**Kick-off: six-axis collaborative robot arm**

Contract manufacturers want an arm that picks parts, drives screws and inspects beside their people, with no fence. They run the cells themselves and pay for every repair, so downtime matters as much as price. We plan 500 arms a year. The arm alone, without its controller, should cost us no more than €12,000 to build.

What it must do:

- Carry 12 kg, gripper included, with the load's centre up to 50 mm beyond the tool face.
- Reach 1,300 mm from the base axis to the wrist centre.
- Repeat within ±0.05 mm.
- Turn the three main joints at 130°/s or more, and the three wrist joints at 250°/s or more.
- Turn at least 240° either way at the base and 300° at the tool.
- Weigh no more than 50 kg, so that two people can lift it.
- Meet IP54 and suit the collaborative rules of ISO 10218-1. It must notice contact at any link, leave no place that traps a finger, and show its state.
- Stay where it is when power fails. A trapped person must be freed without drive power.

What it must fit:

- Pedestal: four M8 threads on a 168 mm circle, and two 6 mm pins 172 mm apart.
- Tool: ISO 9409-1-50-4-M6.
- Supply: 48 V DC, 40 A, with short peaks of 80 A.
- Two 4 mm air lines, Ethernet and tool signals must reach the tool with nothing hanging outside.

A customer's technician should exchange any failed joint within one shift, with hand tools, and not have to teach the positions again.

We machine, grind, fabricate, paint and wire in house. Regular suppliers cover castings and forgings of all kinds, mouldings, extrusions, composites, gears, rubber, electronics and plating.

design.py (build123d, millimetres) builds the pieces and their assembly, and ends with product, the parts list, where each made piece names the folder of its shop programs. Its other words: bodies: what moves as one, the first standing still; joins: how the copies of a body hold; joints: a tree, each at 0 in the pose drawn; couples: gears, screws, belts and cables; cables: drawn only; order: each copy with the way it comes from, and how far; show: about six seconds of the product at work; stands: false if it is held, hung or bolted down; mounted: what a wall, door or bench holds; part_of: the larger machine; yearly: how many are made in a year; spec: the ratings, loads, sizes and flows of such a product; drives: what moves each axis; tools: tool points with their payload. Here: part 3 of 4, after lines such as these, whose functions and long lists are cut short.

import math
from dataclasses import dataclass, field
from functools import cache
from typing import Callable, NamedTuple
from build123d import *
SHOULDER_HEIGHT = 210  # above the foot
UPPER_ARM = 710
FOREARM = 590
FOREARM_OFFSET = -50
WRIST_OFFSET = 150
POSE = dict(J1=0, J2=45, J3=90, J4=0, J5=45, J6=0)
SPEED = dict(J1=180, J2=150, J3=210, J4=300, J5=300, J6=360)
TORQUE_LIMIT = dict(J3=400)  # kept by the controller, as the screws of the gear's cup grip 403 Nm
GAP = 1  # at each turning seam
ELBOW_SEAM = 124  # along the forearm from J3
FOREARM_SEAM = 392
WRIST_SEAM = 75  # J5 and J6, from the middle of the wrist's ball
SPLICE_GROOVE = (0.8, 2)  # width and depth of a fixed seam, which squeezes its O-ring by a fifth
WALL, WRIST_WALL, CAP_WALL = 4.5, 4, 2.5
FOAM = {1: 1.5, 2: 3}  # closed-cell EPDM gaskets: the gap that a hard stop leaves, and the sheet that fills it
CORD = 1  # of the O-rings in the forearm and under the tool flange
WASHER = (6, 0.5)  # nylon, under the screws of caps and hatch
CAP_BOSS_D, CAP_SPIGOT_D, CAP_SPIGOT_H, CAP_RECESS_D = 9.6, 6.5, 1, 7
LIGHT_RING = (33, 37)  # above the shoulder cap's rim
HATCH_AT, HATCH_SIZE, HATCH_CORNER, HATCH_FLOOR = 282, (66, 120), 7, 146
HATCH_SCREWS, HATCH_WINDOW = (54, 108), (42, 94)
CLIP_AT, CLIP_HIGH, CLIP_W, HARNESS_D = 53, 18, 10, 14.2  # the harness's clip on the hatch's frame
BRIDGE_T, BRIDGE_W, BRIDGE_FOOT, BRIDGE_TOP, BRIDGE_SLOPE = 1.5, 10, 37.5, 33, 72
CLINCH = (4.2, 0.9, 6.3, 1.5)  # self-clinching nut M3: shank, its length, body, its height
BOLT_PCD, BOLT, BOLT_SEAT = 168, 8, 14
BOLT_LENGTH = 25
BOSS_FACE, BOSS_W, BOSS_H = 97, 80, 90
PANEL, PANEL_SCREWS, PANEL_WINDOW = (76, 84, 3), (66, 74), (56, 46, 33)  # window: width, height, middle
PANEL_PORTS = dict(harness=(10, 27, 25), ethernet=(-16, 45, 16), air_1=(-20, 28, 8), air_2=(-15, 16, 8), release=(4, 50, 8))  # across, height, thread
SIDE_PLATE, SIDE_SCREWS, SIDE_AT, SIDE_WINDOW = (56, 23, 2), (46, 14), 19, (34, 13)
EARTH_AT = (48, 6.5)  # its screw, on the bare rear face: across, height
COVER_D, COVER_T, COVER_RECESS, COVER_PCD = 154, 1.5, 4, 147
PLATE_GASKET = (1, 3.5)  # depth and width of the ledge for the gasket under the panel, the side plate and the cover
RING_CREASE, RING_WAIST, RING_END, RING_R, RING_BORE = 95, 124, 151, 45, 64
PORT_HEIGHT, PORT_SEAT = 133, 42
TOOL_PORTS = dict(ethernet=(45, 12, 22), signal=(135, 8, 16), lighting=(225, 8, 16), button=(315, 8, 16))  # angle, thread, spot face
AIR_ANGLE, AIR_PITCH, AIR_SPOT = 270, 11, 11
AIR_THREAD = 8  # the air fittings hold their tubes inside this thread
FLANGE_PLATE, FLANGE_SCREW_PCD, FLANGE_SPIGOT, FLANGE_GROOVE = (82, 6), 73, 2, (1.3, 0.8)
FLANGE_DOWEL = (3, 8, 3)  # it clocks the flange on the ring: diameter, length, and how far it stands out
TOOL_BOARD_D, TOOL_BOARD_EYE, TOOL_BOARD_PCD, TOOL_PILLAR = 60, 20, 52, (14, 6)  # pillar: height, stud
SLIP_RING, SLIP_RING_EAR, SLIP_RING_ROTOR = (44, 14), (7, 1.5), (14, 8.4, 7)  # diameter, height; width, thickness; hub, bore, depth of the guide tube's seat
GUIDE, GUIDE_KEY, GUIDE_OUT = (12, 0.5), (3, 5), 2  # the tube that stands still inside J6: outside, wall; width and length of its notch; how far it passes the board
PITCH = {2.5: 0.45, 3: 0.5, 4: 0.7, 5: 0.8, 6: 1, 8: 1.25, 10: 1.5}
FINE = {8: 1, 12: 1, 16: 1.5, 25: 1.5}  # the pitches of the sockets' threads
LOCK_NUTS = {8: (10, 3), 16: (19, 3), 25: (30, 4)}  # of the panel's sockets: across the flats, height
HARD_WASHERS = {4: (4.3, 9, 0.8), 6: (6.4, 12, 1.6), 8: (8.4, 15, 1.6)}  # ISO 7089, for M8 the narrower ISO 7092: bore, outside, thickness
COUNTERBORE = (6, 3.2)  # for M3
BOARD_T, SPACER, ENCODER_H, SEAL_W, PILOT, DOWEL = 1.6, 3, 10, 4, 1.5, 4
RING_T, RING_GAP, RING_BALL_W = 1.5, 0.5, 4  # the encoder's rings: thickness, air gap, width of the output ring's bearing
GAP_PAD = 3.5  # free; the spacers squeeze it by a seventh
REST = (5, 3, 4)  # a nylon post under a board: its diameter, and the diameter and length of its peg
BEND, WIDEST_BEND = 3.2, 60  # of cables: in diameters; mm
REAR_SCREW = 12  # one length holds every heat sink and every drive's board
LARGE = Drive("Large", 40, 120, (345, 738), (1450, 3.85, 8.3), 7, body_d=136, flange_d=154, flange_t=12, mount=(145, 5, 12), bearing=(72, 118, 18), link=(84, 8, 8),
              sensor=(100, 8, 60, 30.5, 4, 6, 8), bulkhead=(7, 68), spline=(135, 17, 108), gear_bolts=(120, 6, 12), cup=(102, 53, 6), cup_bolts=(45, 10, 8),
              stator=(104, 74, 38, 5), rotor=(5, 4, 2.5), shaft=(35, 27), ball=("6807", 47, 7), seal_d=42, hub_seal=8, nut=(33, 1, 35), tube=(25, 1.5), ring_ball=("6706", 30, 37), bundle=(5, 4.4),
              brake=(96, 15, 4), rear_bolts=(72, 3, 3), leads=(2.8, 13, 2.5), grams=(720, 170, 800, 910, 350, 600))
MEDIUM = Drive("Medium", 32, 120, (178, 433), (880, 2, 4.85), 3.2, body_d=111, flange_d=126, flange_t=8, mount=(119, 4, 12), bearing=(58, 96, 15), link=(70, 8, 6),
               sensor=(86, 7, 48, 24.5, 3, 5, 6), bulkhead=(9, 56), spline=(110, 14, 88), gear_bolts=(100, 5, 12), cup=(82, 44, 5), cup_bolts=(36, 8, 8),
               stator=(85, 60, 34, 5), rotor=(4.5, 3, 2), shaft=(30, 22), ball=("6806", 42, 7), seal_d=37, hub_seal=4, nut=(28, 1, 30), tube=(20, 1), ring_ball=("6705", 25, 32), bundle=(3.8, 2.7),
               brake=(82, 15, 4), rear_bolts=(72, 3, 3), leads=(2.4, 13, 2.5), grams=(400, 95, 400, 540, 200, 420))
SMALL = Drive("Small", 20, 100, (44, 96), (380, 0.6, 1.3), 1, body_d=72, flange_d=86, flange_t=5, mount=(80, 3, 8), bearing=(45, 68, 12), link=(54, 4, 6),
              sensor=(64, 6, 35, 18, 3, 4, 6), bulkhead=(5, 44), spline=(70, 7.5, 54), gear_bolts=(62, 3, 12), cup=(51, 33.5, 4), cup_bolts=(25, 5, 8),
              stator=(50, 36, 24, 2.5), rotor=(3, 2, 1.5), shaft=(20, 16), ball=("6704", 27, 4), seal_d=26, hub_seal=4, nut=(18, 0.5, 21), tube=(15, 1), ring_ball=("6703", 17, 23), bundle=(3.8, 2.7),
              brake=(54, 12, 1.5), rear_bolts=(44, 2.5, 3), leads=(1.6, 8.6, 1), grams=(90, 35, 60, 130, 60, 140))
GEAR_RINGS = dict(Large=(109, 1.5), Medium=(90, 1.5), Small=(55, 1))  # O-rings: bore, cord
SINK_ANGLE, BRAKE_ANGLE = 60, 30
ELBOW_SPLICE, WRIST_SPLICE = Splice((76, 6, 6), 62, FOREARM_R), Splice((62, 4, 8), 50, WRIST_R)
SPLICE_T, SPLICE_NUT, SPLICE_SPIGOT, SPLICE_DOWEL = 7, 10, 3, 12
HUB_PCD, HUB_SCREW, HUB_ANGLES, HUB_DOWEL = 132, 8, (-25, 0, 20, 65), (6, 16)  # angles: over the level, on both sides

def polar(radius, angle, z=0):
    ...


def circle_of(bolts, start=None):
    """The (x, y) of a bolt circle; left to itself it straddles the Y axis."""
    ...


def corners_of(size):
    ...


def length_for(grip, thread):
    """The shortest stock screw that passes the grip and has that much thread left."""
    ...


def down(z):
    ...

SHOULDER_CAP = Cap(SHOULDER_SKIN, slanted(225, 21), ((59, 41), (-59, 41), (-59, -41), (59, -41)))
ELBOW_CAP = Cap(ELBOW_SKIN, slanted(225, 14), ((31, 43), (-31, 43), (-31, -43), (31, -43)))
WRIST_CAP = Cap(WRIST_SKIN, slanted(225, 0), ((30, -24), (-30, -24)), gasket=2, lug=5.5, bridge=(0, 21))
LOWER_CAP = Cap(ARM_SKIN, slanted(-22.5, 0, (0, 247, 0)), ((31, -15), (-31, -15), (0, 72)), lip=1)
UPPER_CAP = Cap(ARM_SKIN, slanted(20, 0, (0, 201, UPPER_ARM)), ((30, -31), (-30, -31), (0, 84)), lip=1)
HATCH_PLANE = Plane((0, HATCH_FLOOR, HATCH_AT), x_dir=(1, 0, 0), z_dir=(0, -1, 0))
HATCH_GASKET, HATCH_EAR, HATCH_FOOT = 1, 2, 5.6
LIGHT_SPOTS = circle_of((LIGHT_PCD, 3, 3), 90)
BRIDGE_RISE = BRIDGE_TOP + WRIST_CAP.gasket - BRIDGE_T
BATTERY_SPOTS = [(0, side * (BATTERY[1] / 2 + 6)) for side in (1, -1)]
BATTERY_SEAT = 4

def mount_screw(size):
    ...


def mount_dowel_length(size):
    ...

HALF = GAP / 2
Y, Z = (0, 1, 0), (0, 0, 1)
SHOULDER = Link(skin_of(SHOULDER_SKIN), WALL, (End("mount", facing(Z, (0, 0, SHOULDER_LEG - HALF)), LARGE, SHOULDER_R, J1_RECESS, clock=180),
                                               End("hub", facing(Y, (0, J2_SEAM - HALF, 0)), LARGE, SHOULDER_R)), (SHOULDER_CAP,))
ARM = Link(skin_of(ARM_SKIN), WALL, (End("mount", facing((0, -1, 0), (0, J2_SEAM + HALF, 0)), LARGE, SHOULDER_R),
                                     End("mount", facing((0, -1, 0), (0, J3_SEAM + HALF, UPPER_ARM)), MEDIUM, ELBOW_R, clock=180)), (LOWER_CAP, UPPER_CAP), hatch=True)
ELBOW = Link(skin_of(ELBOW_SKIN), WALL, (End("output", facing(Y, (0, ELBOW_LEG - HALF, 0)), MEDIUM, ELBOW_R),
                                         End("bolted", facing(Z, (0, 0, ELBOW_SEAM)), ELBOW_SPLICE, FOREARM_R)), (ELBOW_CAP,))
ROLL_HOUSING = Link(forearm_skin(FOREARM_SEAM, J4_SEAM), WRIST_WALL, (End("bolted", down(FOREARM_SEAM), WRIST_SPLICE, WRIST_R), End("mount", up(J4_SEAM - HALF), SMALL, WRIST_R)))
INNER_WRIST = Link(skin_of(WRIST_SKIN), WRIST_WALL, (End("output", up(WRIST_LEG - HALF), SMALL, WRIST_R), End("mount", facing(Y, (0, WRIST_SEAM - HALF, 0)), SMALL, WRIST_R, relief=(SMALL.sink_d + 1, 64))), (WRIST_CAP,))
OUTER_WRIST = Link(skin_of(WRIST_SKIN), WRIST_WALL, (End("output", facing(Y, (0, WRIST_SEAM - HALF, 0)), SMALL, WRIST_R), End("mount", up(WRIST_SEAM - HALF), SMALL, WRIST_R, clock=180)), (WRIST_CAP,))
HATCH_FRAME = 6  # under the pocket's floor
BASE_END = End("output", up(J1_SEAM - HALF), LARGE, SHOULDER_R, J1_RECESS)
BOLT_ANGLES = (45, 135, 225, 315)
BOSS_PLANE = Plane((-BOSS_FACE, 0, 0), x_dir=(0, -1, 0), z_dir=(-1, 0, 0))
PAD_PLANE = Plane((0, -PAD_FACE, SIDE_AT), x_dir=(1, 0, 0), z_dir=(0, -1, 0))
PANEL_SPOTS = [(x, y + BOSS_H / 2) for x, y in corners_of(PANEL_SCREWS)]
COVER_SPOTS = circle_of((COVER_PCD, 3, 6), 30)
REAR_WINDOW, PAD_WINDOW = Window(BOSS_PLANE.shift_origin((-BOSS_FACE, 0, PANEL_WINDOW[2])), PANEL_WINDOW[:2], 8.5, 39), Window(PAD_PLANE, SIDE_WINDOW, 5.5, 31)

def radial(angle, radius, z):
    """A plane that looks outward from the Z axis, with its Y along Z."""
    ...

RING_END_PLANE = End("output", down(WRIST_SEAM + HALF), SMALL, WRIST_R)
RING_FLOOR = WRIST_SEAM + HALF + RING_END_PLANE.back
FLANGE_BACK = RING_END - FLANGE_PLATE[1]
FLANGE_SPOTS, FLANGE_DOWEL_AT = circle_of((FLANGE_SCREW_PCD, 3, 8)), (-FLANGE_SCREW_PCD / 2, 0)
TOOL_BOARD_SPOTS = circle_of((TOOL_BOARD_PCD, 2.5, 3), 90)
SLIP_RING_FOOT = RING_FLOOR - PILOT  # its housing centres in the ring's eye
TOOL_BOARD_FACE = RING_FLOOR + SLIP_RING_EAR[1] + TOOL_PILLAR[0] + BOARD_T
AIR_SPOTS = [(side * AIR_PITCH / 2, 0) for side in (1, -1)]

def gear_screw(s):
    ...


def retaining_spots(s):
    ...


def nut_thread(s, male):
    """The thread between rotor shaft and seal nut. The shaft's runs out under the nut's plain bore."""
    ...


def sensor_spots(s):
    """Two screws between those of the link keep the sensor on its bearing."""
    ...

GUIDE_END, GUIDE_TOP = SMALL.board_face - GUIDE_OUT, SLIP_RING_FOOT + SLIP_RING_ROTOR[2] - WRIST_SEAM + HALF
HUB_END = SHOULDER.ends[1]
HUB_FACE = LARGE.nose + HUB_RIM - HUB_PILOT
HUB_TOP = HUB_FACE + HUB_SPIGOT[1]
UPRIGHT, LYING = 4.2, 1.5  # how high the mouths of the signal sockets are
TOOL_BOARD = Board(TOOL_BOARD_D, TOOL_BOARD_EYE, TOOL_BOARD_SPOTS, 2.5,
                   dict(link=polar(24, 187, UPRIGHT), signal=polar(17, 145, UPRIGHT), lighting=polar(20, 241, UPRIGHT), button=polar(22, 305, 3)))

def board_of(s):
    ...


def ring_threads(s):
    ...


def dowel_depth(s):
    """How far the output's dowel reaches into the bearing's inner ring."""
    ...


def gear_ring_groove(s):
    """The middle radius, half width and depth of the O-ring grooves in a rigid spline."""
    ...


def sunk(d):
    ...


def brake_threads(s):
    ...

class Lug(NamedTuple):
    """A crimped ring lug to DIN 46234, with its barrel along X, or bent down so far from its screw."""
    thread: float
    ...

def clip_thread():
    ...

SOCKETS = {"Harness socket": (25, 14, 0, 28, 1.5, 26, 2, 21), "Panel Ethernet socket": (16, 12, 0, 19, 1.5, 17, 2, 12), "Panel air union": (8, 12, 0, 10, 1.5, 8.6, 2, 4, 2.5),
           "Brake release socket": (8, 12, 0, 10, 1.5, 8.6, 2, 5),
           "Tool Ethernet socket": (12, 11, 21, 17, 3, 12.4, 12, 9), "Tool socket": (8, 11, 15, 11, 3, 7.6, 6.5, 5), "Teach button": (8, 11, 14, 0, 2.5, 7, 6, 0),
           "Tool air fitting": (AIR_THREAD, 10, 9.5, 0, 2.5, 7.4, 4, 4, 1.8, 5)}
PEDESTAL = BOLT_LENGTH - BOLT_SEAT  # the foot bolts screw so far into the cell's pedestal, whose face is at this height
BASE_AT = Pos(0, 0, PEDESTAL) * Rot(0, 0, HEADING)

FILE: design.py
J1_AT = BASE_AT * Rot(0, 0, POSE["J1"]) * Pos(0, 0, SHOULDER_HEIGHT)
ARM_AT = J1_AT * Rot(0, POSE["J2"], 0)
ELBOW_AT = ARM_AT * Pos(0, FOREARM_OFFSET, UPPER_ARM) * Rot(0, POSE["J3"], 0)
J4_AT = ELBOW_AT * Pos(0, 0, FOREARM) * Rot(0, 0, POSE["J4"])
J5_AT = J4_AT * Pos(0, WRIST_OFFSET, 0) * Rot(0, POSE["J5"], 0)
TOOL_AT = J5_AT * Rot(0, 0, POSE["J6"])
FLIP = Rot(0, 180, 0)
SHOULDER_AT, INNER_WRIST_AT, OUTER_WRIST_AT = J1_AT * FLIP, J4_AT * FLIP, J5_AT * Rot(0, 0, 180)
BODIES = ["base", "shoulder", "upper arm", "forearm", "inner wrist", "outer wrist", "tool"]


class Joint(NamedTuple):
    """A drive between the end that carries it and the end on its output, each with its link's place and body."""
    name: str
    carrier: tuple
    driven: tuple
    axis: tuple

    size = property(lambda j: j.carrier[0].size)
    board = property(lambda j: board_of(j.size))
    face = property(lambda j: j.fixed * FLIP * Pos(0, 0, -j.size.board_face))  # of its board
    fixed = property(lambda j: j.carrier[1] * j.carrier[0].plane.location * Pos(0, 0, -j.carrier[0].recess) * Rot(0, 0, j.carrier[0].clock))
    output = property(lambda j: j.driven[1] * j.driven[0].plane.location * Pos(0, 0, GAP + j.driven[0].recess) * FLIP)


JOINTS = [Joint("J1", (SHOULDER.ends[0], SHOULDER_AT, "shoulder"), (BASE_END, BASE_AT, "base"), (J1_AT, Z)),
          Joint("J2", (ARM.ends[0], ARM_AT, "upper arm"), (SHOULDER.ends[1], SHOULDER_AT, "shoulder"), (ARM_AT, Y)),
          Joint("J3", (ARM.ends[1], ARM_AT, "upper arm"), (ELBOW.ends[0], ELBOW_AT, "forearm"), (ELBOW_AT, Y)),
          Joint("J4", (ROLL_HOUSING.ends[1], ELBOW_AT, "forearm"), (INNER_WRIST.ends[0], INNER_WRIST_AT, "inner wrist"), (J4_AT, Z)),
          Joint("J5", (INNER_WRIST.ends[1], INNER_WRIST_AT, "inner wrist"), (OUTER_WRIST.ends[0], OUTER_WRIST_AT, "outer wrist"), (J5_AT, Y)),
          Joint("J6", (OUTER_WRIST.ends[1], OUTER_WRIST_AT, "outer wrist"), (RING_END_PLANE, TOOL_AT, "tool"), (TOOL_AT, Z))]

# ================================================================ the pieces
SEAM = "#a4a9b2 plastic"
WHITE_PAINT, WHITE, DARK, RUBBER = "#eceef2 paint", "#eceef2 plastic", "#566272 anodised aluminium", "#4a4e56 plastic"
PIECES, PLACES, BODY_OF, JOINS, COUPLES, DRIVES = {}, {}, {}, [], [], []


def point(at, spot=(0, 0, 0)):
    return [round(v, 4) for v in (at * Pos(*spot)).position]


def way(at, along=Z):
    return [round(v, 6) for v in (at * Pos(*along)).position - at.position]


def threads(*groups):
    """The tapped holes of a piece, as the product lists them."""
    return [{"male": False, "d": h.d, "pitch": h.pitch, "from": point(h.plane.location, (x, y, 0)), "to": point(h.plane.location, (x, y, -h.thread))} for h in groups if h.thread for x, y in h.spots]


def made(name, material, finish, **more):
    PIECES[name] = {"folder": name.lower().replace(" ", "_"), "material": material, "finish": finish, **more}
    return name


def bought(name, sold_as, finish=None, material=None, grams=None, **more):
    PIECES[name] = {"bought": sold_as, **{key: value for key, value in (("finish", finish), ("material", material), ("grams", grams)) if value}, **more}
    return name


def fit(name, body, *places):
    """Sets copies of a piece on a body, and gives their names."""
    first = len(PLACES.setdefault(name, []))
    PLACES[name] += places
    copies = [f"{name}-{first + k + 1}" for k in range(len(places))]
    BODY_OF.update(dict.fromkeys(copies, body))
    return copies


def step(copies, at, travel, along=Z):
    """A step of the order: the copies come in against a direction of that place."""
    return {"put": copies, "from": way(at, along), "travel": travel}


def screws(d, length, body, at, spots, kind="ISO4762", travel=0):
    """The step that drives screws whose heads bear on the XY plane of that place. Those of the drives and links are class 12.9, and go in with threadlocker."""
    name = bought(f"{dict(ISO4762='Screw', ISO7380='Button screw')[kind]} M{d}x{length}", f"{kind} M{d}x{length}", "steel" if kind == "ISO7380" else "blackened steel")
    return step(fit(name, body, *[at * Pos(x, y) for x, y in spots]), at, travel or length + 30)


def link_screws(d, spots, grip, thread, body, at, travel):
    """The steps for screws that clamp aluminium. Their washers are hardened to 300 HV and captive on them."""
    thick = HARD_WASHERS[d][2]
    sold_as = f"hardened washer ISO 7092, {' x '.join(map(str, HARD_WASHERS[d]))}" if d == 8 else f"ISO7089 M{d}"
    washers = fit(bought(f"Washer M{d}", sold_as, "steel", "steel C45"), body, *[at * Pos(x, y) for x, y in spots])
    return [step(washers, at, travel), screws(d, length_for(grip + thick, thread * d), body, at * Pos(0, 0, thick), spots, travel=travel)]


def dowel(d, length, body, at, into):
    """A dowel that stands on that place, pressed into a piece."""
    pin = fit(bought(f"Dowel {d}x{length}", f"ISO2338 {d}x{length}"), body, at)
    JOINS.append([*pin, *into, "press"])
    return pin


def board_grommet(joint, at):
    """It snaps into the eye of the joint's board."""
    name, kind, bore = ("Guide", "keyed", GUIDE[0]) if joint.name == "J6" else (f"{joint.size.name} board", "slit", joint.size.bundle_d)
    sold_as = f"{kind} rubber grommet for a {joint.board.eye} mm {'D-' * bool(joint.board.flat)}hole, {bore:.0f} mm bore"
    return fit(bought(f"{name} grommet", sold_as, "black rubber", "rubber EPDM"), joint.carrier[2], at)


def sealed_screws(length, body, at, spots):
    """The steps for M3 screws that pass a gasket by, each on a sealing washer."""
    washers = fit(bought("Sealing washer", f"nylon sealing washer M3, self-retaining, {WASHER[0]} x {WASHER[1]}", "white plastic", "PA6"), body, *[at * Pos(x, y) for x, y in spots])
    return [step(washers, at, 30), screws(3, length, body, at * Pos(0, 0, WASHER[1]), spots)]


def gasket(name, body, at, gap, finish=SEAM):
    # Closed-cell EPDM, drawn at its free thickness and sunk into the face under it by as much as it is squeezed
    return fit(made(name, "foam", finish), body, at * Pos(0, 0, gap - FOAM[gap]))


def o_ring(name, bore, body, at):
    return fit(bought(name, f"ORING {bore}x{CORD}", material="rubber NBR"), body, at)


def tapping_screws(length, body, at, spots):
    return step(fit(bought(f"Tapping screw {length}", f"TAPPING 2.9x{length}"), body, *[at * Pos(x, y) for x, y in spots]), at, length + 40)


def pillars(name, d, high, stud, body, at, spots):
    ends = [{"male": True, "d": d, "pitch": PITCH[d], "from": [0, 0, 0], "to": [0, 0, -stud]}, {"male": False, "d": d, "pitch": PITCH[d], "from": [0, 0, high], "to": [0, 0, max(0.4, high - 6)]}]
    return step(fit(bought(name, f"hexagon pillar M{d} x {high}, stud {stud}", "brass", "brass C360", threads=ends), body, *[at * Pos(x, y) for x, y in spots]), at, stud + 50)


def sockets(name, sold_as, body, at, spots=((0, 0),)):
    d, length = SOCKETS[name][:2]
    thread = [{"male": True, "d": d, "pitch": FINE.get(d) or PITCH[d], "from": [0, 0, 0], "to": [0, 0, -length]}]
    return step(fit(bought(name, sold_as, "black paint" if body == "tool" else "nickel", "brass C360", threads=thread), body, *[at * Pos(x, y) for x, y in spots]), at, length + 20)


def lock_nuts(at, *ports):
    d = PANEL_PORTS[ports[0]][2]
    thread = [{"male": False, "d": d, "pitch": FINE[d], "from": [0, 0, 0], "to": [0, 0, LOCK_NUTS[d][1]]}]
    name = bought(f"Lock nut M{d}", f"lock nut M{d} x {FINE[d]} for a panel socket", "nickel", "brass C360", threads=thread)
    return step(fit(name, "base", *[at * Pos(*PANEL_PORTS[port][:2]) * FLIP for port in ports]), at * FLIP, 25)


def dowel_length(s):
    return dowel_depth(s) + 2 * ((s.sensor[1] + s.bulkhead[0] - 1) // 2)


THROUGH, BUS = ("air_2", "air_1", "ethernet"), ("link", "plus", "minus")
FIRST_SLOT = 140  # seven cables lie in a ring in each tube, from this angle on as seen from its board
FLAT_LEAD, GUIDE_SLOTS = 1.4, dict(gauge=165, link=205, plus=245, minus=295, ethernet=350, air_1=0, air_2=180)  # in J6's guide tube: flat leads along its wall, the air tubes in its middle
FAR_LUGS = dict(J1=(-57, -114), J2=(107, 82), J3=(54, 87), J4=(108, 170), J5=(-48, -102), J6=(-38, -12))  # where the lugs of the link's plus and minus point, on each board


def diameter(name, size=SMALL):
    """The bus's cores are 6 mm2 as far as J3 and 2.5 mm2 beyond; the Ethernet line is a slim one of four AWG 30 pairs."""
    return {"plus": size.bundle[1], "minus": size.bundle[1], "link": 3, "gauge": 1.5, "brake": 1.5, "encoder": 1.8}.get(name, 4)


def ring_slot(joint, name, turn=0):
    """A cable's place in a ring of seven. From J3 on the harness meets each drive from behind, so its order is reversed."""
    names = ("gauge", *BUS, *(THROUGH if joint in JOINTS[:2] else THROUGH[::-1]))
    sizes, k = [diameter(other, joint.size) for other in names], names.index(name)
    return polar(joint.size.bundle[0], FIRST_SLOT + 360 * (sum(sizes[:k]) + (sizes[k] - sizes[0]) / 2) / sum(sizes) + turn)


def slot(joint, name):
    """Where a cable lies across a joint's tube."""
    if joint.name == "J6":
        return polar(diameter(name) / 2 if name.startswith("air") else (GUIDE[0] - FLAT_LEAD) / 2 - GUIDE[1], GUIDE_SLOTS[name])
    return ring_slot(joint, name)


def lugs_of(joint):
    """For each lead on a board: its terminal, its lug, and the lug's place. The tube's cores lie under the link's. The wrist's supply leaves J3's board by the fused branch."""
    s, posts, out, stacked = joint.size, joint.board.terminals, {}, dict.fromkeys(joint.board.terminals, 0)
    inner, outer = {"J3": (2.5, 6), "J6": (1, 2.5)}.get(joint.name, (6, 6) if s is LARGE else (2.5, 2.5))
    leads = [(phase, phase, s.leads[2], 90) for phase in "uvw"]
    for pole, post in (("plus", "branch" if s is MEDIUM else "plus"), ("minus", "minus")):
        aim = slot(joint, pole) - posts[post].at
        leads.append((pole, post, inner, math.degrees(math.atan2(aim.Y, aim.X))))
    for name, post, area, angle in leads + [(f"far_{pole}", pole, outer, angle) for pole, angle in zip(BUS[1:], FAR_LUGS[joint.name])]:
        lug = Lug(posts[post].thread, area, joint.board.d / 2 + 2.2 - posts[post].at.Y if s is SMALL and post in "uvw" else 0)
        out[name] = post, lug, joint.face * Pos(posts[post].at) * Pos(0, 0, stacked[post]) * Rot(0, 0, angle)
        stacked[post] += lug.sheet
    return out


def connect(joint, posts, opening=None):
    """The steps that lay the lugs on these terminals and screw them down. opening: the place of the cap whose opening the lugs come in by."""
    body, steps = joint.carrier[2], []
    for name in posts:
        lugs, post = [(lug, at) for on, lug, at in lugs_of(joint).values() if on == name], joint.board.terminals[name]
        for lug, at in lugs:
            copy = fit(bought(lug.name, f"tinned ring lug DIN 46234, M{lug.thread}, {lug.area} mm2" + ", bent 90 degrees" * bool(lug.bent), "nickel", "copper"), body, at)
            steps.append({"put": copy, "path": [way(at, (0, 0, 8)), way(opening, (0, 0, 110))]} if opening else step(copy, at, 30))
        grip = sum(lug.sheet for lug, _ in lugs)
        steps += [screws(post.thread, length_for(grip, 1.2 * post.thread), body, joint.face * Pos(post.at) * Pos(0, 0, grip), [(0, 0)], travel=110) for _ in lugs[:1]]
    return steps


def bus_posts(joint):
    return [name for name in joint.board.terminals if name not in "uvw"]


def cartridge(joint):
    """Sets the pieces of one drive, and gives the group in which it is built aside."""
    s, at, out, home, far, spin = joint.size, joint.fixed, joint.output, joint.carrier[2], joint.driven[2], f"{joint.name} rotor"
    n, back, long, rear = s.name, joint.fixed * FLIP, s.nose - s.tube_end + 15, s.rear_bolts[1]
    gear = f"strain wave reducer, component set size {s.gear}, {s.ratio}:1"
    motor = f"frameless servo motor {s.stator[0]} x {s.stator[2]}, 48 V {s.motor[0]} W, {s.motor[1]} Nm at {round(s.motor[0] / s.motor[1] * 30 / math.pi, -2):.0f} rpm, {s.motor[2]} Nm peak"
    roller = f"crossed roller bearing {s.bearing[0]} x {s.flange_d} x {s.bearing[2]}, sealed, with mounting holes and a dowel slot"
    ball = f"ball bearing {s.ball[0]}-2RS, {s.shaft[0]} x {s.ball[1]} x {s.ball[2]}"
    thin = f"ball bearing {s.ring_ball[0]}-ZZ, {s.ring_ball[1]} x {s.ring_ball[2]} x {RING_BALL_W}"
    brake = f"spring-applied brake {s.brake[0]} x {s.brake[1]}, {s.brake_nm} Nm, 48 V"
    encoder = f"two-channel absolute encoder kit with two magnetic rings, 20 bit, {s.encoder_d} mm, 5 V, SSI at 3.3 V logic level"
    steel, alloy = "bearing steel 100Cr6", "aluminium 6061-T6"

    housing = fit(made(f"{n} gear housing", alloy, "aluminium"), home, at)
    outer = fit(bought(f"{n} output bearing outer ring", roller, "steel", steel), home, at)
    inner = fit(bought(f"{n} output bearing inner ring", roller, "steel", steel, threads=threads(*ring_threads(s))), far, out)
    hub_seal = fit(bought(f"{n} hub seal", f"radial shaft seal {s.sensor[2]} x {s.bearing[0]} x {s.hub_seal}", "black rubber", "rubber NBR"), far, out)
    sensor = fit(made(f"{n} torque sensor", "alloy steel 42CrMo4", "blackened steel"), far, out)
    gauges = fit(bought(f"{n} strain gauges", f"ring of foil strain gauges, two full bridges with a digitising amplifier each, {s.bulkhead[1]} mm, 5 V, serial outputs at 3.3 V logic level", "#c98a2b plastic", "PC", 3), far, out)
    liner = fit(bought(f"{n} cable bush", f"nylon cable bush with collar, for a {s.eye_d} mm hole", "black plastic", "PA6"), far, out)
    output_pin = dowel(DOWEL, dowel_length(s), far, out * Pos(0, s.link[0] / 2, s.bearing_top - dowel_depth(s)), sensor)
    mount_pin = dowel(s.mount_dowel, mount_dowel_length(s), home, at * Pos(s.mount[0] / 2, 0, s.flange_t) * FLIP, housing)
    tube = fit(made(f"{n} cable tube", "alloy steel 42CrMo4", "steel"), far, out)
    cup = fit(bought(f"{n} flexspline", gear, "steel", "alloy steel 42CrMo4", s.grams[1]), far, out)
    spline = fit(bought(f"{n} rigid spline", gear, "blackened steel", "ductile iron", s.grams[0]), home, at)
    (bore, cord), deep = GEAR_RINGS[n], gear_ring_groove(s)[2]
    rings = fit(bought(f"{n} gear O-ring", f"ORING {bore}x{cord}", material="rubber NBR"), home, at * Pos(0, 0, s.spline_top - deep / 2), at * Pos(0, 0, s.gear_end + deep / 2))
    wave = fit(bought(f"{n} wave generator", gear, "steel", steel, s.grams[2]), spin, at)
    plate = fit(made(f"{n} bearing plate", alloy, "aluminium"), home, at)
    seal = fit(bought(f"{n} shaft seal", f"radial shaft seal {s.shaft[0]} x {s.seal_d} x {SEAL_W}", "black rubber", "rubber NBR"), home, at)
    case = fit(made(f"{n} motor housing", alloy, "aluminium"), home, at)
    stator = fit(bought(f"{n} stator", motor, "copper", "electrical steel M270-35A", s.grams[3]), home, at)
    shaft = fit(made(f"{n} rotor shaft", "alloy steel 42CrMo4", "steel", threads=[nut_thread(s, male=True)]), spin, at)
    nut = fit(made(f"{n} seal nut", alloy, "aluminium", threads=[nut_thread(s, male=False)]), spin, at)  # threadlocker locks and seals its thread
    tube_seal = fit(bought(f"{n} tube seal", f"radial shaft seal {s.tube[0]} x {s.nut[2]} x {SEAL_W}", "black rubber", "rubber FKM"), spin, at)
    rotor = fit(bought(f"{n} rotor", motor, "nickel", "mild steel S235", s.grams[4]), spin, at)
    seats = [at * Pos(0, 0, z) for z in (s.front_ball, s.rear_ball)]
    shim = fit(bought(f"{n} shim", f"shim ring {s.lip_d} x {s.ball[1]}, 0.2 to 0.8 thick in steps of 0.02", "steel", "steel DC01"), home, at)
    races = fit(bought(f"{n} rotor bearing outer ring", ball, "steel", steel), home, *seats)
    cores = fit(bought(f"{n} rotor bearing inner ring", ball, "steel", steel), spin, *seats)
    magnet = fit(bought(f"{n} brake", brake, "zinc steel", "mild steel S235", round(0.9 * s.grams[5]), threads=threads(brake_threads(s))), home, at)
    disc = fit(bought(f"{n} brake disc", brake, "#6b5a45 plastic", "steel C45", round(0.1 * s.grams[5])), spin, at)
    sink = fit(made(f"{n} heat sink", alloy, "aluminium"), home, at)  # its skirt goes on with heat paste
    heads = fit(bought(f"{n} encoder", encoder, "black plastic", "PBT-GF30"), home, at)
    fast = fit(bought(f"{n} motor encoder ring", encoder, "steel", "stainless steel 430"), spin, at)
    slow = fit(bought(f"{n} output encoder ring", encoder, "steel", "stainless steel 430"), far, out)
    ring_race = fit(bought(f"{n} encoder bearing outer ring", thin, "steel", steel), home, at * Pos(0, 0, s.ring_seat))
    ring_core = fit(bought(f"{n} encoder bearing inner ring", thin, "steel", steel), far, out * Pos(0, 0, s.ring_seat))
    ring_shim = fit(bought(f"{n} encoder shim", f"shim ring {s.ring_ball[1]} x {s.ring_ball[1] + 2}, 0.2 to 0.8 thick in steps of 0.05", "steel", "steel DC01"), far, out)
    spacers = fit(bought(f"Spacer M{rear}", f"spacer sleeve for M{rear}, {rear + 2} x {SPACER}", "brass", "brass C360"), home, *[back * Pos(x, y, -s.encoder_end) for x, y in joint.board.spots])
    rests = fit(bought("Board rest", f"nylon push-in board support, {SPACER} high, for a {REST[1]} mm hole", "white plastic", "PA6"), home, *[back * Pos(x, y, -s.encoder_end) for x, y in joint.board.rests])
    kind, (wide, deep, _) = "Wrist" if s is SMALL else "Joint", joint.board.pad
    pad = fit(bought(f"{kind} thermal pad", f"thermal gap pad {wide} x {deep} x {GAP_PAD}, 6 W/mK, insulating", "#7f93b8 plastic", "silicone"), home, back * Pos(0, 0, -s.encoder_end))
    board = fit(made(f"{kind} board", "FR4", "green plastic"), home, back * Pos(0, 0, -s.board_top))
    terminals = [fit(bought(t.name, f"tinned brass screw terminal M{t.thread}, {t.at.Z:g} high, to solder, {50 if t.spigot else 85} A", "nickel", "brass C360", threads=threads(t.threads)), home, joint.face * t.place)[0]
                 for t in joint.board.terminals.values()]
    grommet = board_grommet(joint, back * Pos(0, 0, -s.board_top))

    # The motor's ring is bonded with a low-strength compound, and pulls off when the brake is changed; its flat brings it back to the same angle.
    # The output ring is pressed in by its steel hub, while a sleeve through the heat sink's eye backs the bearing's inner ring.
    JOINS.extend([*a, *b, how] for a, b, how in ((stator, case, "glue"), (rotor, shaft, "glue"), (wave, shaft, "glue"), (disc, shaft, "glue"), (fast, shaft, "glue"), (gauges, sensor, "glue"),
                                                  (heads, sink, "glue"), (pad, sink, "glue"), (tube, sensor, "press"), (hub_seal, inner, "press"), (seal, plate, "press"), (tube_seal, nut, "press"),
                                                  (ring_race, sink, "press"), (ring_core, slow, "press"), (cores[:1], shaft, "press"), (cores[1:], shaft, "press"),
                                                  *(([rest], sink, "press") for rest in rests), *(([terminal], board, "solder") for terminal in terminals)))
    turns = -s.ratio if BODIES.index(home) < BODIES.index(far) else s.ratio
    COUPLES.append({"follows": spin, "drive": joint.name, "ratio": turns, "between": [*wave, *cup], "unit": True})
    DRIVES.append({"joint": joint.name, "by": [*stator, *rotor], "rated": s.torque[0], "peak": TORQUE_LIMIT.get(joint.name, s.torque[1]), "speed": SPEED[joint.name], "brake": True})

    spindle = {"group": spin, "steps": [{"put": shaft}, step(rotor, at, long), step([cores[0], races[0]], at, long), step([cores[1], races[1]], back, long)]}
    shield = {"group": f"{joint.name} plate", "steps": [{"put": plate}, step(seal, at, 20)]}
    gland = {"group": f"{joint.name} nut", "steps": [{"put": nut}, step(tube_seal, at, 20)]}
    engine = {"group": f"{joint.name} motor", "steps": [
        {"put": case}, step(stator, at, long), spindle, step([f"@{spin}"], at, long), step(shim, at, long), shield, step([f"@{joint.name} plate"], at, long), step(wave, at, 40),
        gland, step([f"@{joint.name} nut"], at, 20), step(magnet + disc, back, 40),
        screws(rear, length_for(s.brake[1] - sunk(rear)[1], 1.2 * rear), home, back * Pos(0, 0, -s.brake_end - sunk(rear)[1]), circle_of(s.rear_bolts, 180 - BRAKE_ANGLE)), step(fast, back, 20)]}
    gauge = {"group": f"{joint.name} sensor", "steps": [{"put": sensor}, step(gauges, at, 20), step(liner, back, 40)]}
    rigid = {"group": f"{joint.name} spline", "steps": [{"put": spline}, step(rings[:1], at, 20), step(rings[1:], back, 20)]}
    reader = {"group": f"{joint.name} encoder", "steps": [
        {"put": sink}, step(ring_race + ring_core, at, 40), step(heads, at, 40), step(ring_shim, at, 40), step(slow, at, 40), step(pad + rests, back, 20)]}
    card = {"group": f"{joint.name} board", "steps": [{"put": board}, step(terminals, back, 20)]}
    return {"group": joint.name, "steps": [
        {"put": housing}, step(outer + inner, at, 30), screws(s.mount[1], length_for(s.bearing[2], s.mount[1]), home, at * Pos(0, 0, s.bearing_top), retaining_spots(s)), step(mount_pin, back, 45),
        step(hub_seal, at, 30), gauge, step([f"@{joint.name} sensor"], at, 40), step(output_pin, at, 30),
        screws(3, length_for(s.sensor[1] - COUNTERBORE[1], 4), far, out * Pos(0, 0, s.nose - COUNTERBORE[1]), sensor_spots(s)), step(cup, back, 80),
        screws(s.cup_bolts[1], length_for(s.cup[2] + 1, 1.2 * s.cup_bolts[1]), far, out * FLIP * Pos(0, 0, -s.flange_t), circle_of(s.cup_bolts), travel=90),
        step(tube, back, long), rigid, step([f"@{joint.name} spline"], back, long), engine, step([f"@{joint.name} motor"], back, long),
        screws(s.gear_bolts[1], gear_screw(s), home, back * Pos(0, 0, s.motor_flange - s.web_end), circle_of(s.gear_bolts), travel=long),
        reader, step([f"@{joint.name} encoder"], back, 45),
        screws(rear, REAR_SCREW, home, back * Pos(0, 0, -s.encoder_end - sunk(rear)[1]), circle_of(s.rear_bolts, 180 - SINK_ANGLE)),
        step(spacers, back, 20), card, step([f"@{joint.name} board"], back, 20), screws(rear, REAR_SCREW, home, joint.face, joint.board.spots), step(grommet, back, 30),
        *connect(joint, ["u", "v", "w"] + bus_posts(joint) * (joint.name == "J4"))]}


def output_hub(joint):
    """The steps that screw the hub onto J2's output, over the drive's own screws."""
    s, at, body = joint.size, joint.output, joint.driven[2]
    hub = fit(made("Shoulder hub", "aluminium 7075-T6", "aluminium"), body, at)
    pin = dowel(*HUB_DOWEL, body, at * Pos(*HUB_END.dowel, HUB_FACE - HUB_DOWEL[1] / 2), hub)
    return [{"group": "hub", "steps": [{"put": hub}, step(pin, at, 25)]}, step(["@hub"], at, 30), *link_screws(s.link[1], circle_of(s.link), HUB_TOP - s.bearing_top, 1.2, body, at * Pos(0, 0, HUB_TOP), 60)]


def install(joint, link, next_link):
    """The steps that screw a drive into its link, and the next link onto its output."""
    s, at, (end, link_at, body) = joint.size, joint.fixed, joint.carrier
    seal = fit(bought(f"{s.name} seam seal", f"V-ring seal with a thin lip, {2 * end.radius} mm, for a gap of {GAP}", RUBBER, "rubber NBR"), body, link_at * end.plane.location)
    JOINS.append([*seal, *link, "glue"])
    driven, far = joint.driven[0], joint.driven[2]
    (_, d, spots), flange, under = driven.bolts, driven.back - driven.seat, joint.output * Pos(0, 0, driven.back + GAP + driven.recess)
    steps = [step(seal, at, 20), cartridge(joint), step([f"@{joint.name}"], at, 35 - s.board_face), screws(s.mount[1], mount_screw(s), body, at * Pos(0, 0, s.bearing_top), circle_of(s.mount))]
    if driven.kind != "hub":
        return [*steps, step(next_link, at, 60), *link_screws(d, spots, flange + s.sensor[1], 1.2, far, under, 180)]
    steps += [*output_hub(joint), step(next_link, at, 60), *link_screws(d, spots[4:], flange, 1.2, far, under, 180)]
    for x, y in spots[:4]:  # the lower screws come in between the cap's lugs
        way_in = [way(under, (0, 0, 45)), way(under, (-x / 10, 0, 0)), way(SHOULDER_AT * SHOULDER_CAP.plane.location, (0, 0, 130))]
        steps += [{"put": low["put"], "path": way_in} for low in link_screws(d, [(x, y)], flange, 1.2, far, under, 0)]
    return steps


def splice(name, end, link, tapped_link, travel):
    """The steps that join two of the forearm's castings, with a dowel and an O-ring in their seam. The link is the outer one."""
    at, (width, depth) = ELBOW_AT * end.plane.location, SPLICE_GROOVE
    ring = o_ring(f"{name} O-ring", 2 * (end.radius - depth), "forearm", at * Pos(0, 0, width / 2))
    pin = dowel(DOWEL, SPLICE_DOWEL, "forearm", at * Pos(*end.dowel, -SPLICE_DOWEL / 2), tapped_link)
    pinned = [{"group": "forearm tube", "steps": [{"put": link}, step(pin, at * FLIP, 25)]}, step(ring, ELBOW_AT, 20), step(["@forearm tube"], ELBOW_AT, 30)]
    return [*(pinned if link == tapped_link else [step(pin, ELBOW_AT, 25), step(ring, ELBOW_AT, 20), step(link, ELBOW_AT, 30)]),
            *link_screws(*end.bolts[1:], SPLICE_T, 1.5, "forearm", at * Pos(0, 0, -end.back) * FLIP, travel)]


def close(cap, name, link, link_at, shell=None):
    """The steps that put a cap on its link. The gasket has an adhesive back."""
    at, seat, body = link_at * cap.plane.location, link_at * cap.seat.location, BODY_OF[link[0]]
    foam = gasket(f"{name} gasket", body, seat, cap.gasket, "#c9ccd2 plastic" if cap.bridge else SEAM)
    JOINS.append([*foam, *link, "glue"])
    steps = []
    if cap.bridge:
        bridge, group = fit(made("Wrist bridge", "galvanised steel DX51D", "zinc steel"), body, seat * Pos(*cap.bridge)), f"{body} bridge"
        nut = fit(bought("Clinch nut", "CLINCH M3"), body, seat * Pos(*cap.bridge, BRIDGE_RISE) * FLIP)
        JOINS.append([*nut, *bridge, "press"])
        steps += [{"group": group, "steps": [{"put": bridge}, step(nut, at * FLIP, 40)]}, step([f"@{group}"], at, 40), screws(3, 6, body, seat * Pos(0, 0, BRIDGE_T), cap.feet, "ISO7380", 60)]
    steps += [step(foam, at, 60), step(shell or fit(made(name, "PC-ABS", WHITE), body, at), at, 70)]
    for spot in (*cap.spots, *[cap.bridge] * bool(cap.bridge)):
        high = cap.screw_seat(spot)
        grip, thread = (high - BRIDGE_TOP, BRIDGE_T + CLINCH[3]) if spot == cap.bridge else (high + cap.gasket + CAP_SPIGOT_H, 4)
        steps += sealed_screws(length_for(grip + WASHER[1], thread), body, at * Pos(0, 0, high), [spot])
    return steps

def build():
    """Sets every piece, in the order of assembly: from the upper arm down to the base, then out to the flange, then the covers."""
    cast = lambda name, body, at: fit(made(name, "aluminium A356", WHITE_PAINT), body, at)  # the foundry ages them to T6, and the paint spares the earth lug
    sheet = lambda name, at: fit(made(name, "aluminium 5052-H32", WHITE_PAINT), "base", at)
    base, shoulder, arm = cast("Base", "base", BASE_AT), cast("Shoulder", "shoulder", SHOULDER_AT), cast("Upper arm", "upper arm", ARM_AT)
    elbow, tube, roll = (cast(name, "forearm", ELBOW_AT) for name in ("Elbow", "Forearm", "Roll housing"))
    inner, outer = cast("Inner wrist", "inner wrist", INNER_WRIST_AT), cast("Outer wrist", "outer wrist", OUTER_WRIST_AT)
    ring = fit(made("Tool ring", "aluminium 6061-T6", DARK), "tool", TOOL_AT)
    j1, j2, j3, j4, j5, j6 = JOINTS
    lid, hatch, eye = SHOULDER_AT * SHOULDER_CAP.plane.location, ARM_AT * HATCH_PLANE.location, ELBOW_SEAM - SPLICE_T
    clip = fit(bought("Harness clip", f"nylon cable clamp {HARNESS_D:.0f} mm with an M3 insert", "black plastic", "PA6", threads=threads(clip_thread())), "upper arm", hatch * Pos(0, CLIP_AT, -HATCH_FRAME) * FLIP)  # its strap opens
    grommet = fit(bought("Grommet", f"slit rubber grommet for a {ELBOW_SPLICE.eye} mm hole, {SMALL.bundle_d:.0f} mm bore", "black rubber", "rubber EPDM"), "forearm", ELBOW_AT * Pos(0, 0, eye) * FLIP)
    JOINS.append([*grommet, *elbow, "press"])
    order = [{"put": arm}, {"put": clip, "path": [way(hatch, (0, -CLIP_AT, 0)), way(hatch, (0, 0, 70))]}, screws(3, 10, "upper arm", hatch * Pos(0, 0, -COUNTERBORE[1]), [(0, CLIP_AT)]),
             *install(j2, arm, shoulder), *install(j1, shoulder, base), *install(j3, arm, elbow), *splice("Elbow", ELBOW.ends[1], tube, tube, 200),
             {"put": grommet, "path": [way(ELBOW_AT, (0, 0, -eye)), way(ELBOW_AT * ELBOW_CAP.plane.location, (0, 0, 100))]}, *splice("Forearm", ROLL_HOUSING.ends[0], roll, tube, 140),
             *install(j4, roll, inner), *install(j5, inner, outer), *install(j6, outer, ring)]

    for joint, cap, link_at in ((j1, SHOULDER_CAP, SHOULDER_AT), (j2, LOWER_CAP, ARM_AT), (j3, UPPER_CAP, ARM_AT), (j5, WRIST_CAP, INNER_WRIST_AT), (j6, WRIST_CAP, OUTER_WRIST_AT)):
        order += connect(joint, bus_posts(joint), link_at * cap.plane.location)

    floor = TOOL_AT * Pos(0, 0, RING_FLOOR + SLIP_RING_EAR[1])
    unit = f"through-bore pancake slip ring {SLIP_RING[0]} x {SLIP_RING[1]}, 17 gold rings for Ethernet, CAN, signals and 48 V 3 A, with flat leads, plugs and a 3 A fuse"
    brushes, rotor = fit(bought("Slip ring", unit, "black plastic", "PBT-GF30", 32), "tool", TOOL_AT), fit(bought("Slip ring rotor", unit, "brass", "PBT-GF30", 8), "outer wrist", j6.fixed * Pos(0, 0, HALF - WRIST_SEAM))
    guide = fit(made("Guide tube", "aluminium 6061-T6", "aluminium"), "outer wrist", j6.fixed)
    JOINS.extend(([*guide, *rotor, "glue"], [*guide, "Guide grommet-1", "press"]))
    order += [{"group": "slip ring", "steps": [{"put": brushes + rotor}, step(guide, TOOL_AT * FLIP, 20)]}, step(["@slip ring"], TOOL_AT, 190),
              pillars("Tool pillar", 2.5, *TOOL_PILLAR, "tool", floor, TOOL_BOARD_SPOTS), step(fit(made("Tool board", "FR4", "green plastic"), "tool", floor * Pos(0, 0, TOOL_PILLAR[0])), floor, 60),
              screws(2.5, 6, "tool", TOOL_AT * Pos(0, 0, TOOL_BOARD_FACE), TOOL_BOARD_SPOTS, travel=60)]
    port = lambda angle: TOOL_AT * radial(angle, PORT_SEAT, PORT_HEIGHT).location
    order += [sockets("Tool Ethernet socket", "M12 panel socket, 8 poles, X-coded, with a shielded 9 x 6 plug at its back", "tool", port(TOOL_PORTS["ethernet"][0])),
              *[sockets("Tool socket", "M8 panel socket, 8 poles, 30 V 2 A", "tool", port(TOOL_PORTS[name][0])) for name in ("signal", "lighting")],
              sockets("Teach button", "sealed push button 8 mm, 24 V", "tool", port(TOOL_PORTS["button"][0])),
              sockets("Tool air fitting", f"sunk push-in fitting M{AIR_THREAD} x {FINE[AIR_THREAD]} for 4 mm tube, with an inside hexagon, and a barb behind it", "tool", port(AIR_ANGLE), AIR_SPOTS),
              step(dowel(*FLANGE_DOWEL[:2], "tool", TOOL_AT * Pos(*FLANGE_DOWEL_AT, FLANGE_BACK + FLANGE_DOWEL[2]) * FLIP, ring), TOOL_AT, 25),
              step(o_ring("Flange O-ring", RING_BORE, "tool", TOOL_AT * Pos(0, 0, FLANGE_BACK - FLANGE_GROOVE[1] / 2)), TOOL_AT, 30),
              step(fit(made("Tool flange", "aluminium 6061-T6", DARK), "tool", TOOL_AT), TOOL_AT, 30), screws(3, 10, "tool", TOOL_AT * Pos(0, 0, RING_END - COUNTERBORE[1]), FLANGE_SPOTS)]

    boss, pad, under = (BASE_AT * plane.location for plane in (BOSS_PLANE, PAD_PLANE, down(COVER_RECESS)))
    ledge = lambda name, at: step(gasket(name, "base", at * Pos(0, 0, -PLATE_GASKET[0]), PLATE_GASKET[0]), at, 20)
    face, spot = boss * Pos(0, 0, PANEL[2]), lambda *names: [PANEL_PORTS[name][:2] for name in names]
    order += [{"group": "panel", "steps": [{"put": sheet("Connector panel", boss * Pos(0, BOSS_H / 2))},
                                           sockets("Harness socket", "M25 hybrid panel socket, 2 x 60 A (120 A for 10 s) and 12 signal poles", "base", face, spot("harness")),
                                           sockets("Panel Ethernet socket", "flush M12 panel socket, 8 poles, X-coded, for an M16 hole, with a shielded 9 x 6 plug at its back", "base", face, spot("ethernet")),
                                           sockets("Panel air union", "push-in bulkhead union M8 for 4 mm tube", "base", face, spot("air_1", "air_2")),
                                           sockets("Brake release socket", "flush M8 panel socket, 4 poles, 60 V 3 A, sealed unmated", "base", face, spot("release")),
                                           lock_nuts(boss, "air_1", "air_2", "release"), lock_nuts(boss, "ethernet"), lock_nuts(boss, "harness")]},
              ledge("Panel gasket", BASE_AT * REAR_WINDOW.plane.location), step(["@panel"], boss, 40), screws(3, 8, "base", face, PANEL_SPOTS, "ISO7380"),
              ledge("Side plate gasket", pad), step(sheet("Side plate", pad), pad, 20), screws(3, 8, "base", pad * Pos(0, 0, SIDE_PLATE[2]), corners_of(SIDE_SCREWS), "ISO7380"),
              ledge("Cover gasket", under), step(sheet("Bottom cover", under), under, 20), screws(3, 6, "base", under * Pos(0, 0, COVER_T), COVER_SPOTS, "ISO7380"),
              screws(4, 8, "base", boss, [EARTH_AT], "ISO7380")]

    cap, glow, crown = (fit(made(name, material, finish), "shoulder", lid) for name, material, finish in (("Shoulder cap", "PC-ABS", WHITE), ("Light ring", "PC", "#d4ece2 plastic"), ("Shoulder crown", "PC-ABS", WHITE)))
    JOINS.extend([*glow, *other, "glue"] for other in (cap, crown))  # beads of silicone sealant, which a knife parts; the screws hold
    order += [{"group": "light", "steps": [{"put": cap}, step(fit(made("Light board", "FR4", "white plastic"), "shoulder", lid * Pos(0, 0, LIGHT_RING[0])), lid, 20), step(glow, lid, 20), step(crown, lid, 20),
                                           tapping_screws(13, "shoulder", lid * Pos(0, 0, LIGHT_RING[0] - CAP_WALL) * FLIP, LIGHT_SPOTS)]},
              *close(SHOULDER_CAP, "Shoulder cap", shoulder, SHOULDER_AT, ["@light"]), *close(LOWER_CAP, "Lower arm cap", arm, ARM_AT), *close(UPPER_CAP, "Upper arm cap", arm, ARM_AT),
              {"group": "hatch", "steps": [{"put": fit(made("Hatch", "PC-ABS", WHITE), "upper arm", hatch)},
                                           step(fit(bought("Battery", "lithium battery pack 3.6 V 5 Ah, primary, in a hard case with ears, with fuse, diode and keyed plug", "#2b4f9e plastic", "ABS", 45), "upper arm", hatch), hatch * FLIP, 30),
                                           tapping_screws(9.5, "upper arm", hatch * Pos(0, 0, BATTERY_SEAT - 1.5) * FLIP, BATTERY_SPOTS)]},
              step(gasket("Hatch gasket", "upper arm", hatch, HATCH_GASKET), hatch, 40), step(["@hatch"], hatch, 50),
              *sealed_screws(8, "upper arm", hatch * Pos(0, 0, HATCH_GASKET + HATCH_EAR), corners_of(HATCH_SCREWS)),
              *close(ELBOW_CAP, "Elbow cap", elbow, ELBOW_AT), *close(WRIST_CAP, "Wrist cap", inner, INNER_WRIST_AT), *close(WRIST_CAP, "Wrist cap", outer, OUTER_WRIST_AT)]
    bolts = fit(bought("Foot bolt", f"ISO4762 M{BOLT}x{BOLT_LENGTH}", "steel", hosted=True), "base", *[BASE_AT * Pos(polar(BOLT_PCD / 2, angle, BOLT_SEAT)) for angle in BOLT_ANGLES])
    return order + [{"put": [bolt], "path": [[0, 0, BOLT_LENGTH + 2], way(BASE_AT, polar(40, angle))]} for bolt, angle in zip(bolts, BOLT_ANGLES)], bolts


ORDER, FOOT_BOLTS = build()


# ================================================================ the harness
BLACK = "black rubber"
SHEATHS = dict(air_1="#2f6fd0 plastic", air_2="#dfe6ee plastic", ethernet="#2e9e5b plastic", plus="#c0281e plastic", link="#7a3fa0 plastic", gauge="#8a8f98 plastic",
               u="#c0281e plastic", v="#e8e8e8 plastic", brake="#e0b020 plastic", encoder="#8a8f98 plastic")
PLUG = 3  # how far the plugs stand out of their sockets
HARNESS_CORES = dict(link=(0, 7), plus=(5, 0), minus=(-2, -6), release=(-7, 2))  # in the harness socket
BASE_TURN = 46  # of the ring, where the first tube opens
CABLES = []


def placed(at, *spots):
    return [(at * Pos(Vector(spot))).position for spot in spots]


def over(spot, z):
    return Vector(spot.X, spot.Y, z)


def laid(body, corners):
    """Points and directions along straights and bends; each bend is as wide as its two straights allow."""
    legs = [b - a for a, b in zip(corners, corners[1:])]
    turns = [0, *(a.get_angle(b) for a, b in zip(legs, legs[1:])), 0]
    shares = [math.tan(math.radians(turn) / 2) for turn in turns]
    points = [(corners[0], legs[0].normalized())]
    for k, (a, b) in enumerate(zip(legs, legs[1:]), 1):
        if turns[k] > 0.5:
            radius = min(a.length / (shares[k - 1] + shares[k]), b.length / (shares[k] + shares[k + 1]), WIDEST_BEND)
            ahead, inward, count = a.normalized(), a.cross(b).cross(a).normalized(), math.ceil(turns[k] / 31)
            for t in (polar(1, turns[k] * n / count) for n in range(count + 1)):
                points.append((corners[k] + (ahead * (t.Y - shares[k]) + inward * (1 - t.X)) * radius, ahead * t.X + inward * t.Y))
    points.append((corners[-1], legs[-1].normalized()))
    return [(body, p, along) for k, (p, along) in enumerate(points) if k == 0 or (p - points[k - 1][0]).length > 0.5]


def back(points):
    return [(body, p, -along) for body, p, along in points[::-1]]


def cable(name, d, first, *more):
    """A cable from its stretches. Between two of them it hangs free in a joint's tube, as a helix that takes up the joint's turning."""
    points = list(first)
    for (joint, stretch) in more:
        (near, a, along), (far, b, _), axis = points[-1], stretch[0], placed(joint.face, (0, 0, 0))[0]
        p, q = ((v - axis) - along * (v - axis).dot(along) for v in (a, b))
        lean = math.atan2(p.cross(q).dot(along), p.dot(q)) / ((b - a).dot(along) - 16)
        points += [(near, a + along * 8, along + along.cross(p) * lean), (far, b - along * 8, along + along.cross(q) * lean), *stretch]
    CABLES.append({"d": d, "finish": SHEATHS.get(name, BLACK), "through": [[body, [round(v, 2) for v in p], [round(v, 4) for v in along.normalized()]] for body, p, along in points]})


def pair(names, d, body, corners, across):
    """Two cores side by side."""
    for name, side in zip(names, (1, -1)):
        cable(name, d, laid(body, [corner + Vector(across) * side * d / 2 for corner in corners]))


def mouth(joint):
    """Where a tube opens at the joint's output."""
    return placed(joint.output, (0, 0, joint.size.nose))[0]


class Run(NamedTuple):
    """The harness's way through a link, in its plane of symmetry: from behind one board to the next joint's tube."""
    joint: Joint
    to: Joint
    corners: list  # (y, z) in the link
    twist: float
    leads: dict  # for the bus's cables: the bend at which each joins the others, how far it runs straight from its plug or lug, and its own corners over the board

    def line(self, name):
        at, (start,) = self.joint.carrier[1], placed(self.joint.face, (0, 0, 1))
        end = placed(self.to.face, (0, 0, 1))[0] if self.to is JOINTS[2] and self.joint is JOINTS[1] else mouth(self.to)
        centres, across = [start, *placed(at, *((0, y, z) for y, z in self.corners)), end], Vector(way(self.joint.face, (1, 0, 0)))
        sides = [(b - a).normalized().cross(across) for a, b in zip(centres, centres[1:])]
        mitres = [(a + b) / (1 + a.dot(b)) for a, b in zip(sides[:1] + sides, sides + sides[-1:])]
        shares = [min(max((k - 1) / (len(centres) - 3), 0), 1) for k in range(len(centres))]
        first, ring = slot(self.joint, name), ring_slot(self.joint, name)
        aside = math.degrees(math.atan2(ring.cross(first).Z, ring.dot(first)))
        spots = [ring_slot(self.joint, name, aside * (1 - t) + self.twist * t).normalized() * (first.length * (1 - t) + slot(self.to, name).length * t) for t in shares]
        return [centre + across * spot.X + mitre * spot.Y for centre, mitre, spot in zip(centres, mitres, spots)]

    def from_port(self, name):
        bend, *lead = self.leads[name]
        return lead_from(self.joint, f"far_{name}", *lead) + self.line(name)[bend:]


def lead_from(joint, name, ahead=0, *corners):
    """The first corners of a lead, from its socket or lug on a board."""
    lugs = lugs_of(joint)
    at = lugs[name][2] * lugs[name][1].barrel.location if name in lugs else joint.face * Pos(joint.board.ports[name])
    return placed(at, (0, 0, 0), *[(0, 0, ahead)] * bool(ahead)) + placed(joint.face, *corners)


SLACK = (34, 40, 340)  # three loops in the forearm let J4 be wired before it goes in: how far they reach aside, their pitch, where they start
LOOPS = [(SLACK[0] * side, SLACK[2] - SLACK[1] * k) for k, sides in enumerate(((0, 1), (1, -1), (-1, 1), (1, 0))) for side in sides]
RUNS = [Run(JOINTS[0], JOINTS[1], [(0, -52), (57, -52), (57, 0)], 120, dict(link=(2, 5, (26, 0, 14)), plus=(3, 14), minus=(3, 13))),
        Run(JOINTS[1], JOINTS[2], [(259, 0), (256, 125), *((HATCH_FLOOR + HATCH_FRAME + CLIP_HIGH, HATCH_AT + CLIP_AT + z) for z in (-40, 40)), (185, 560), (200, UPPER_ARM - 80), (200, UPPER_ARM)], -330,
            dict(link=(3, 7, (22, 13, 16), (13, 103, -12)), plus=(3, 3, (-23, 13, 20), (-19, 61, 4)), minus=(3, 1, (19, 20, 17), (18, 118, -10)))),
        Run(JOINTS[3], JOINTS[2], [(0, FOREARM_SEAM + 10), (0, FOREARM_SEAM - 25), *LOOPS, (0, ELBOW_SEAM), (0, 0)], 20,
            dict(link=(2, 11, (7, -11, 25)), plus=(2, 10, (-11, -4, 38)), minus=(2, 11))),
        Run(JOINTS[4], JOINTS[3], [(-41.5, 0), (-41.5, 33), (0, 51)], 110, dict(link=(2, 15), plus=(3, 6), minus=(3, 5))),
        Run(JOINTS[5], JOINTS[4], [(0, -39.5), (33, -39.5), (33, 0)], 90, dict(link=(3, 8, (15, -25, 16), (8, -31, 1)), plus=(3, 18), minus=(3, 7, (30, -31, -1))))]
ONTO_J3 = dict(link=(5, (27, 11, 15), (17, 116, 7)), plus=(31, (15, 21, 16), (17, 69, 5)), minus=(1, (20, 37, 16), (20, 96, 12)))  # the upper arm's bus, from J3's board


def u_turn(at, start, port, d):
    """From a board's eye over to a plug."""
    top = port.Z + max(PLUG + BEND * d, (over(start, 0) - over(port, 0)).length / 2.2)
    return placed(at, start, over(start, top), over(port, top), port)


def base_line(name):
    (across, z, _), (u, v) = PANEL_PORTS.get(name, PANEL_PORTS["harness"]), HARNESS_CORES.get(name, (0, 0))
    rear, spot = -BOSS_FACE - PANEL[2] + SOCKETS["Harness socket" if name in BUS else "Panel air union"][1], ring_slot(JOINTS[0], name, BASE_TURN)
    return placed(BASE_AT, (rear, -across - u, z + v), (-50, -across - u, z + v), over(spot, z + v), over(spot, mouth(JOINTS[0]).Z - PEDESTAL))


def rotor_end(name):
    """Where a flat lead leaves the slip ring's rotor, down the guide tube."""
    return placed(JOINTS[5].face, over(slot(JOINTS[5], name), SMALL.board_face - GUIDE_TOP))


def air_line(name):
    """From the slip ring's bore through the tool board's eye, to the nearer fitting. With the tool at mid travel the two tubes lie straight."""
    start = over((TOOL_AT.inverse() * JOINTS[5].face * Pos(slot(JOINTS[5], name))).position, SLIP_RING_FOOT + SLIP_RING[1])
    port, depth = radial(AIR_ANGLE, PORT_SEAT, PORT_HEIGHT), SOCKETS["Tool air fitting"][1]
    return placed(TOOL_AT, start, over(start, PORT_HEIGHT), *(port.from_local_coords((math.copysign(AIR_PITCH / 2, start.X), 0, -depth - k)) for k in (6, 0)))


def tool_leads():
    """From the slip ring's housing to the Ethernet socket, the tool board and the torque sensor; from that board to the ring's sockets."""
    board, top, rim = TOOL_AT * Pos(0, 0, TOOL_BOARD_FACE), SLIP_RING_FOOT + SLIP_RING[1], TOOL_BOARD_EYE / 2 - 1.5
    angle, depth = TOOL_PORTS["ethernet"][0], SOCKETS["Tool Ethernet socket"][1]
    cable("ethernet", FLAT_LEAD, laid("tool", placed(TOOL_AT, polar(rim, angle, top), polar(rim, angle, PORT_HEIGHT), polar(PORT_SEAT - depth, angle, PORT_HEIGHT))))
    cable("link", 2.5, laid("tool", u_turn(board, polar(rim, TOOL_BOARD.bearing("link"), top - TOOL_BOARD_FACE), TOOL_BOARD.ports["link"], 2.5)))
    pad, low = SMALL.sensor[3] + 1, WRIST_SEAM - HALF + SMALL.nose + 0.8
    middle = (low + SLIP_RING_FOOT) / 2
    cable("gauge", diameter("gauge"), laid("tool", placed(TOOL_AT, polar(pad, 0, low), polar(pad, 8, middle), polar(pad, 52, middle), polar(pad, 60, SLIP_RING_FOOT))))
    for name in ("signal", "lighting", "button"):
        port = TOOL_BOARD.ports[name] + Vector(0, 0, TOOL_BOARD_FACE)
        cable(name, 2.5, laid("tool", placed(TOOL_AT, polar(PORT_SEAT - SOCKETS["Tool socket"][1], TOOL_PORTS[name][0], PORT_HEIGHT), over(port, PORT_HEIGHT), port)))


def drive_leads(joint):
    """The phases leave their window in an S, and run along the heat sink to their lugs; brake and encoder reach the board's edge."""
    s, at, body, ports = joint.size, joint.face, joint.carrier[2], joint.board.ports
    level, d = lambda z: s.board_face - z, s.leads[0]
    for x, name in zip(s.lead_xs, "uvw"):
        (end,), radius = lead_from(joint, name), BEND * d
        barrel = (at.inverse() * Pos(end)).position
        y = barrel.Y + radius * (s is not SMALL)
        turn = math.acos(max(1 - (y - s.lead_y) / 2 / radius, 0))
        first = level(s.stator_end) + radius * math.tan(turn / 2)
        corners = [(x, s.lead_y, level(s.stator_end)), (x, s.lead_y, first), (x, y, first + (y - s.lead_y) / math.tan(turn)), *[(x, y, barrel.Z)] * (s is not SMALL)]
        cable(name, d, laid(body, placed(at, *corners) + [end]))
    for name, z, size in (("brake", s.brake_end + 4, s.brake[0]), ("encoder", s.sink_floor + 2, s.encoder_d)):
        out, d = over(ports[name], 0).normalized(), diameter(name)
        rim, wide = out * size / 2, out * (s.sink_d / 2 + BEND * d)
        corners = placed(at, over(rim, level(z)), over(wide, level(z)), over(wide, LYING), ports[name])
        pair((name, "return"), 1, body, corners, way(at, tuple(out.cross(Vector(Z))))) if name == "brake" else cable(name, d, laid(body, corners))


def gauge_lead(joint, front):
    """From the strain gauges through the tube. front: where the lead enters it."""
    s, d, eye = joint.size, diameter("gauge"), (joint.output.inverse() * Pos(front)).position
    pad = over(over(eye, 0).normalized() * (s.sensor[3] + 1), s.nose + 0.8)
    cable("gauge", d, laid(joint.driven[2], placed(joint.output, pad, over(pad, pad.Z + BEND * d), over(eye, pad.Z + BEND * d), eye)), (joint, to_board(joint, "gauge", d)))


def to_board(joint, name, d):
    """From the joint's tube to a socket or a lug on its board."""
    start, guide = over(slot(joint, name), GUIDE_OUT if joint.name == "J6" else 1), rotor_end(name) if joint.name == "J6" else []
    if name in joint.board.ports:
        return laid(joint.carrier[2], guide + u_turn(joint.face, start, joint.board.ports[name], d))
    (end,) = lead_from(joint, name)
    return laid(joint.carrier[2], guide + placed(joint.face, start, over(start, (joint.face.inverse() * Pos(end)).position.Z)) + [end])
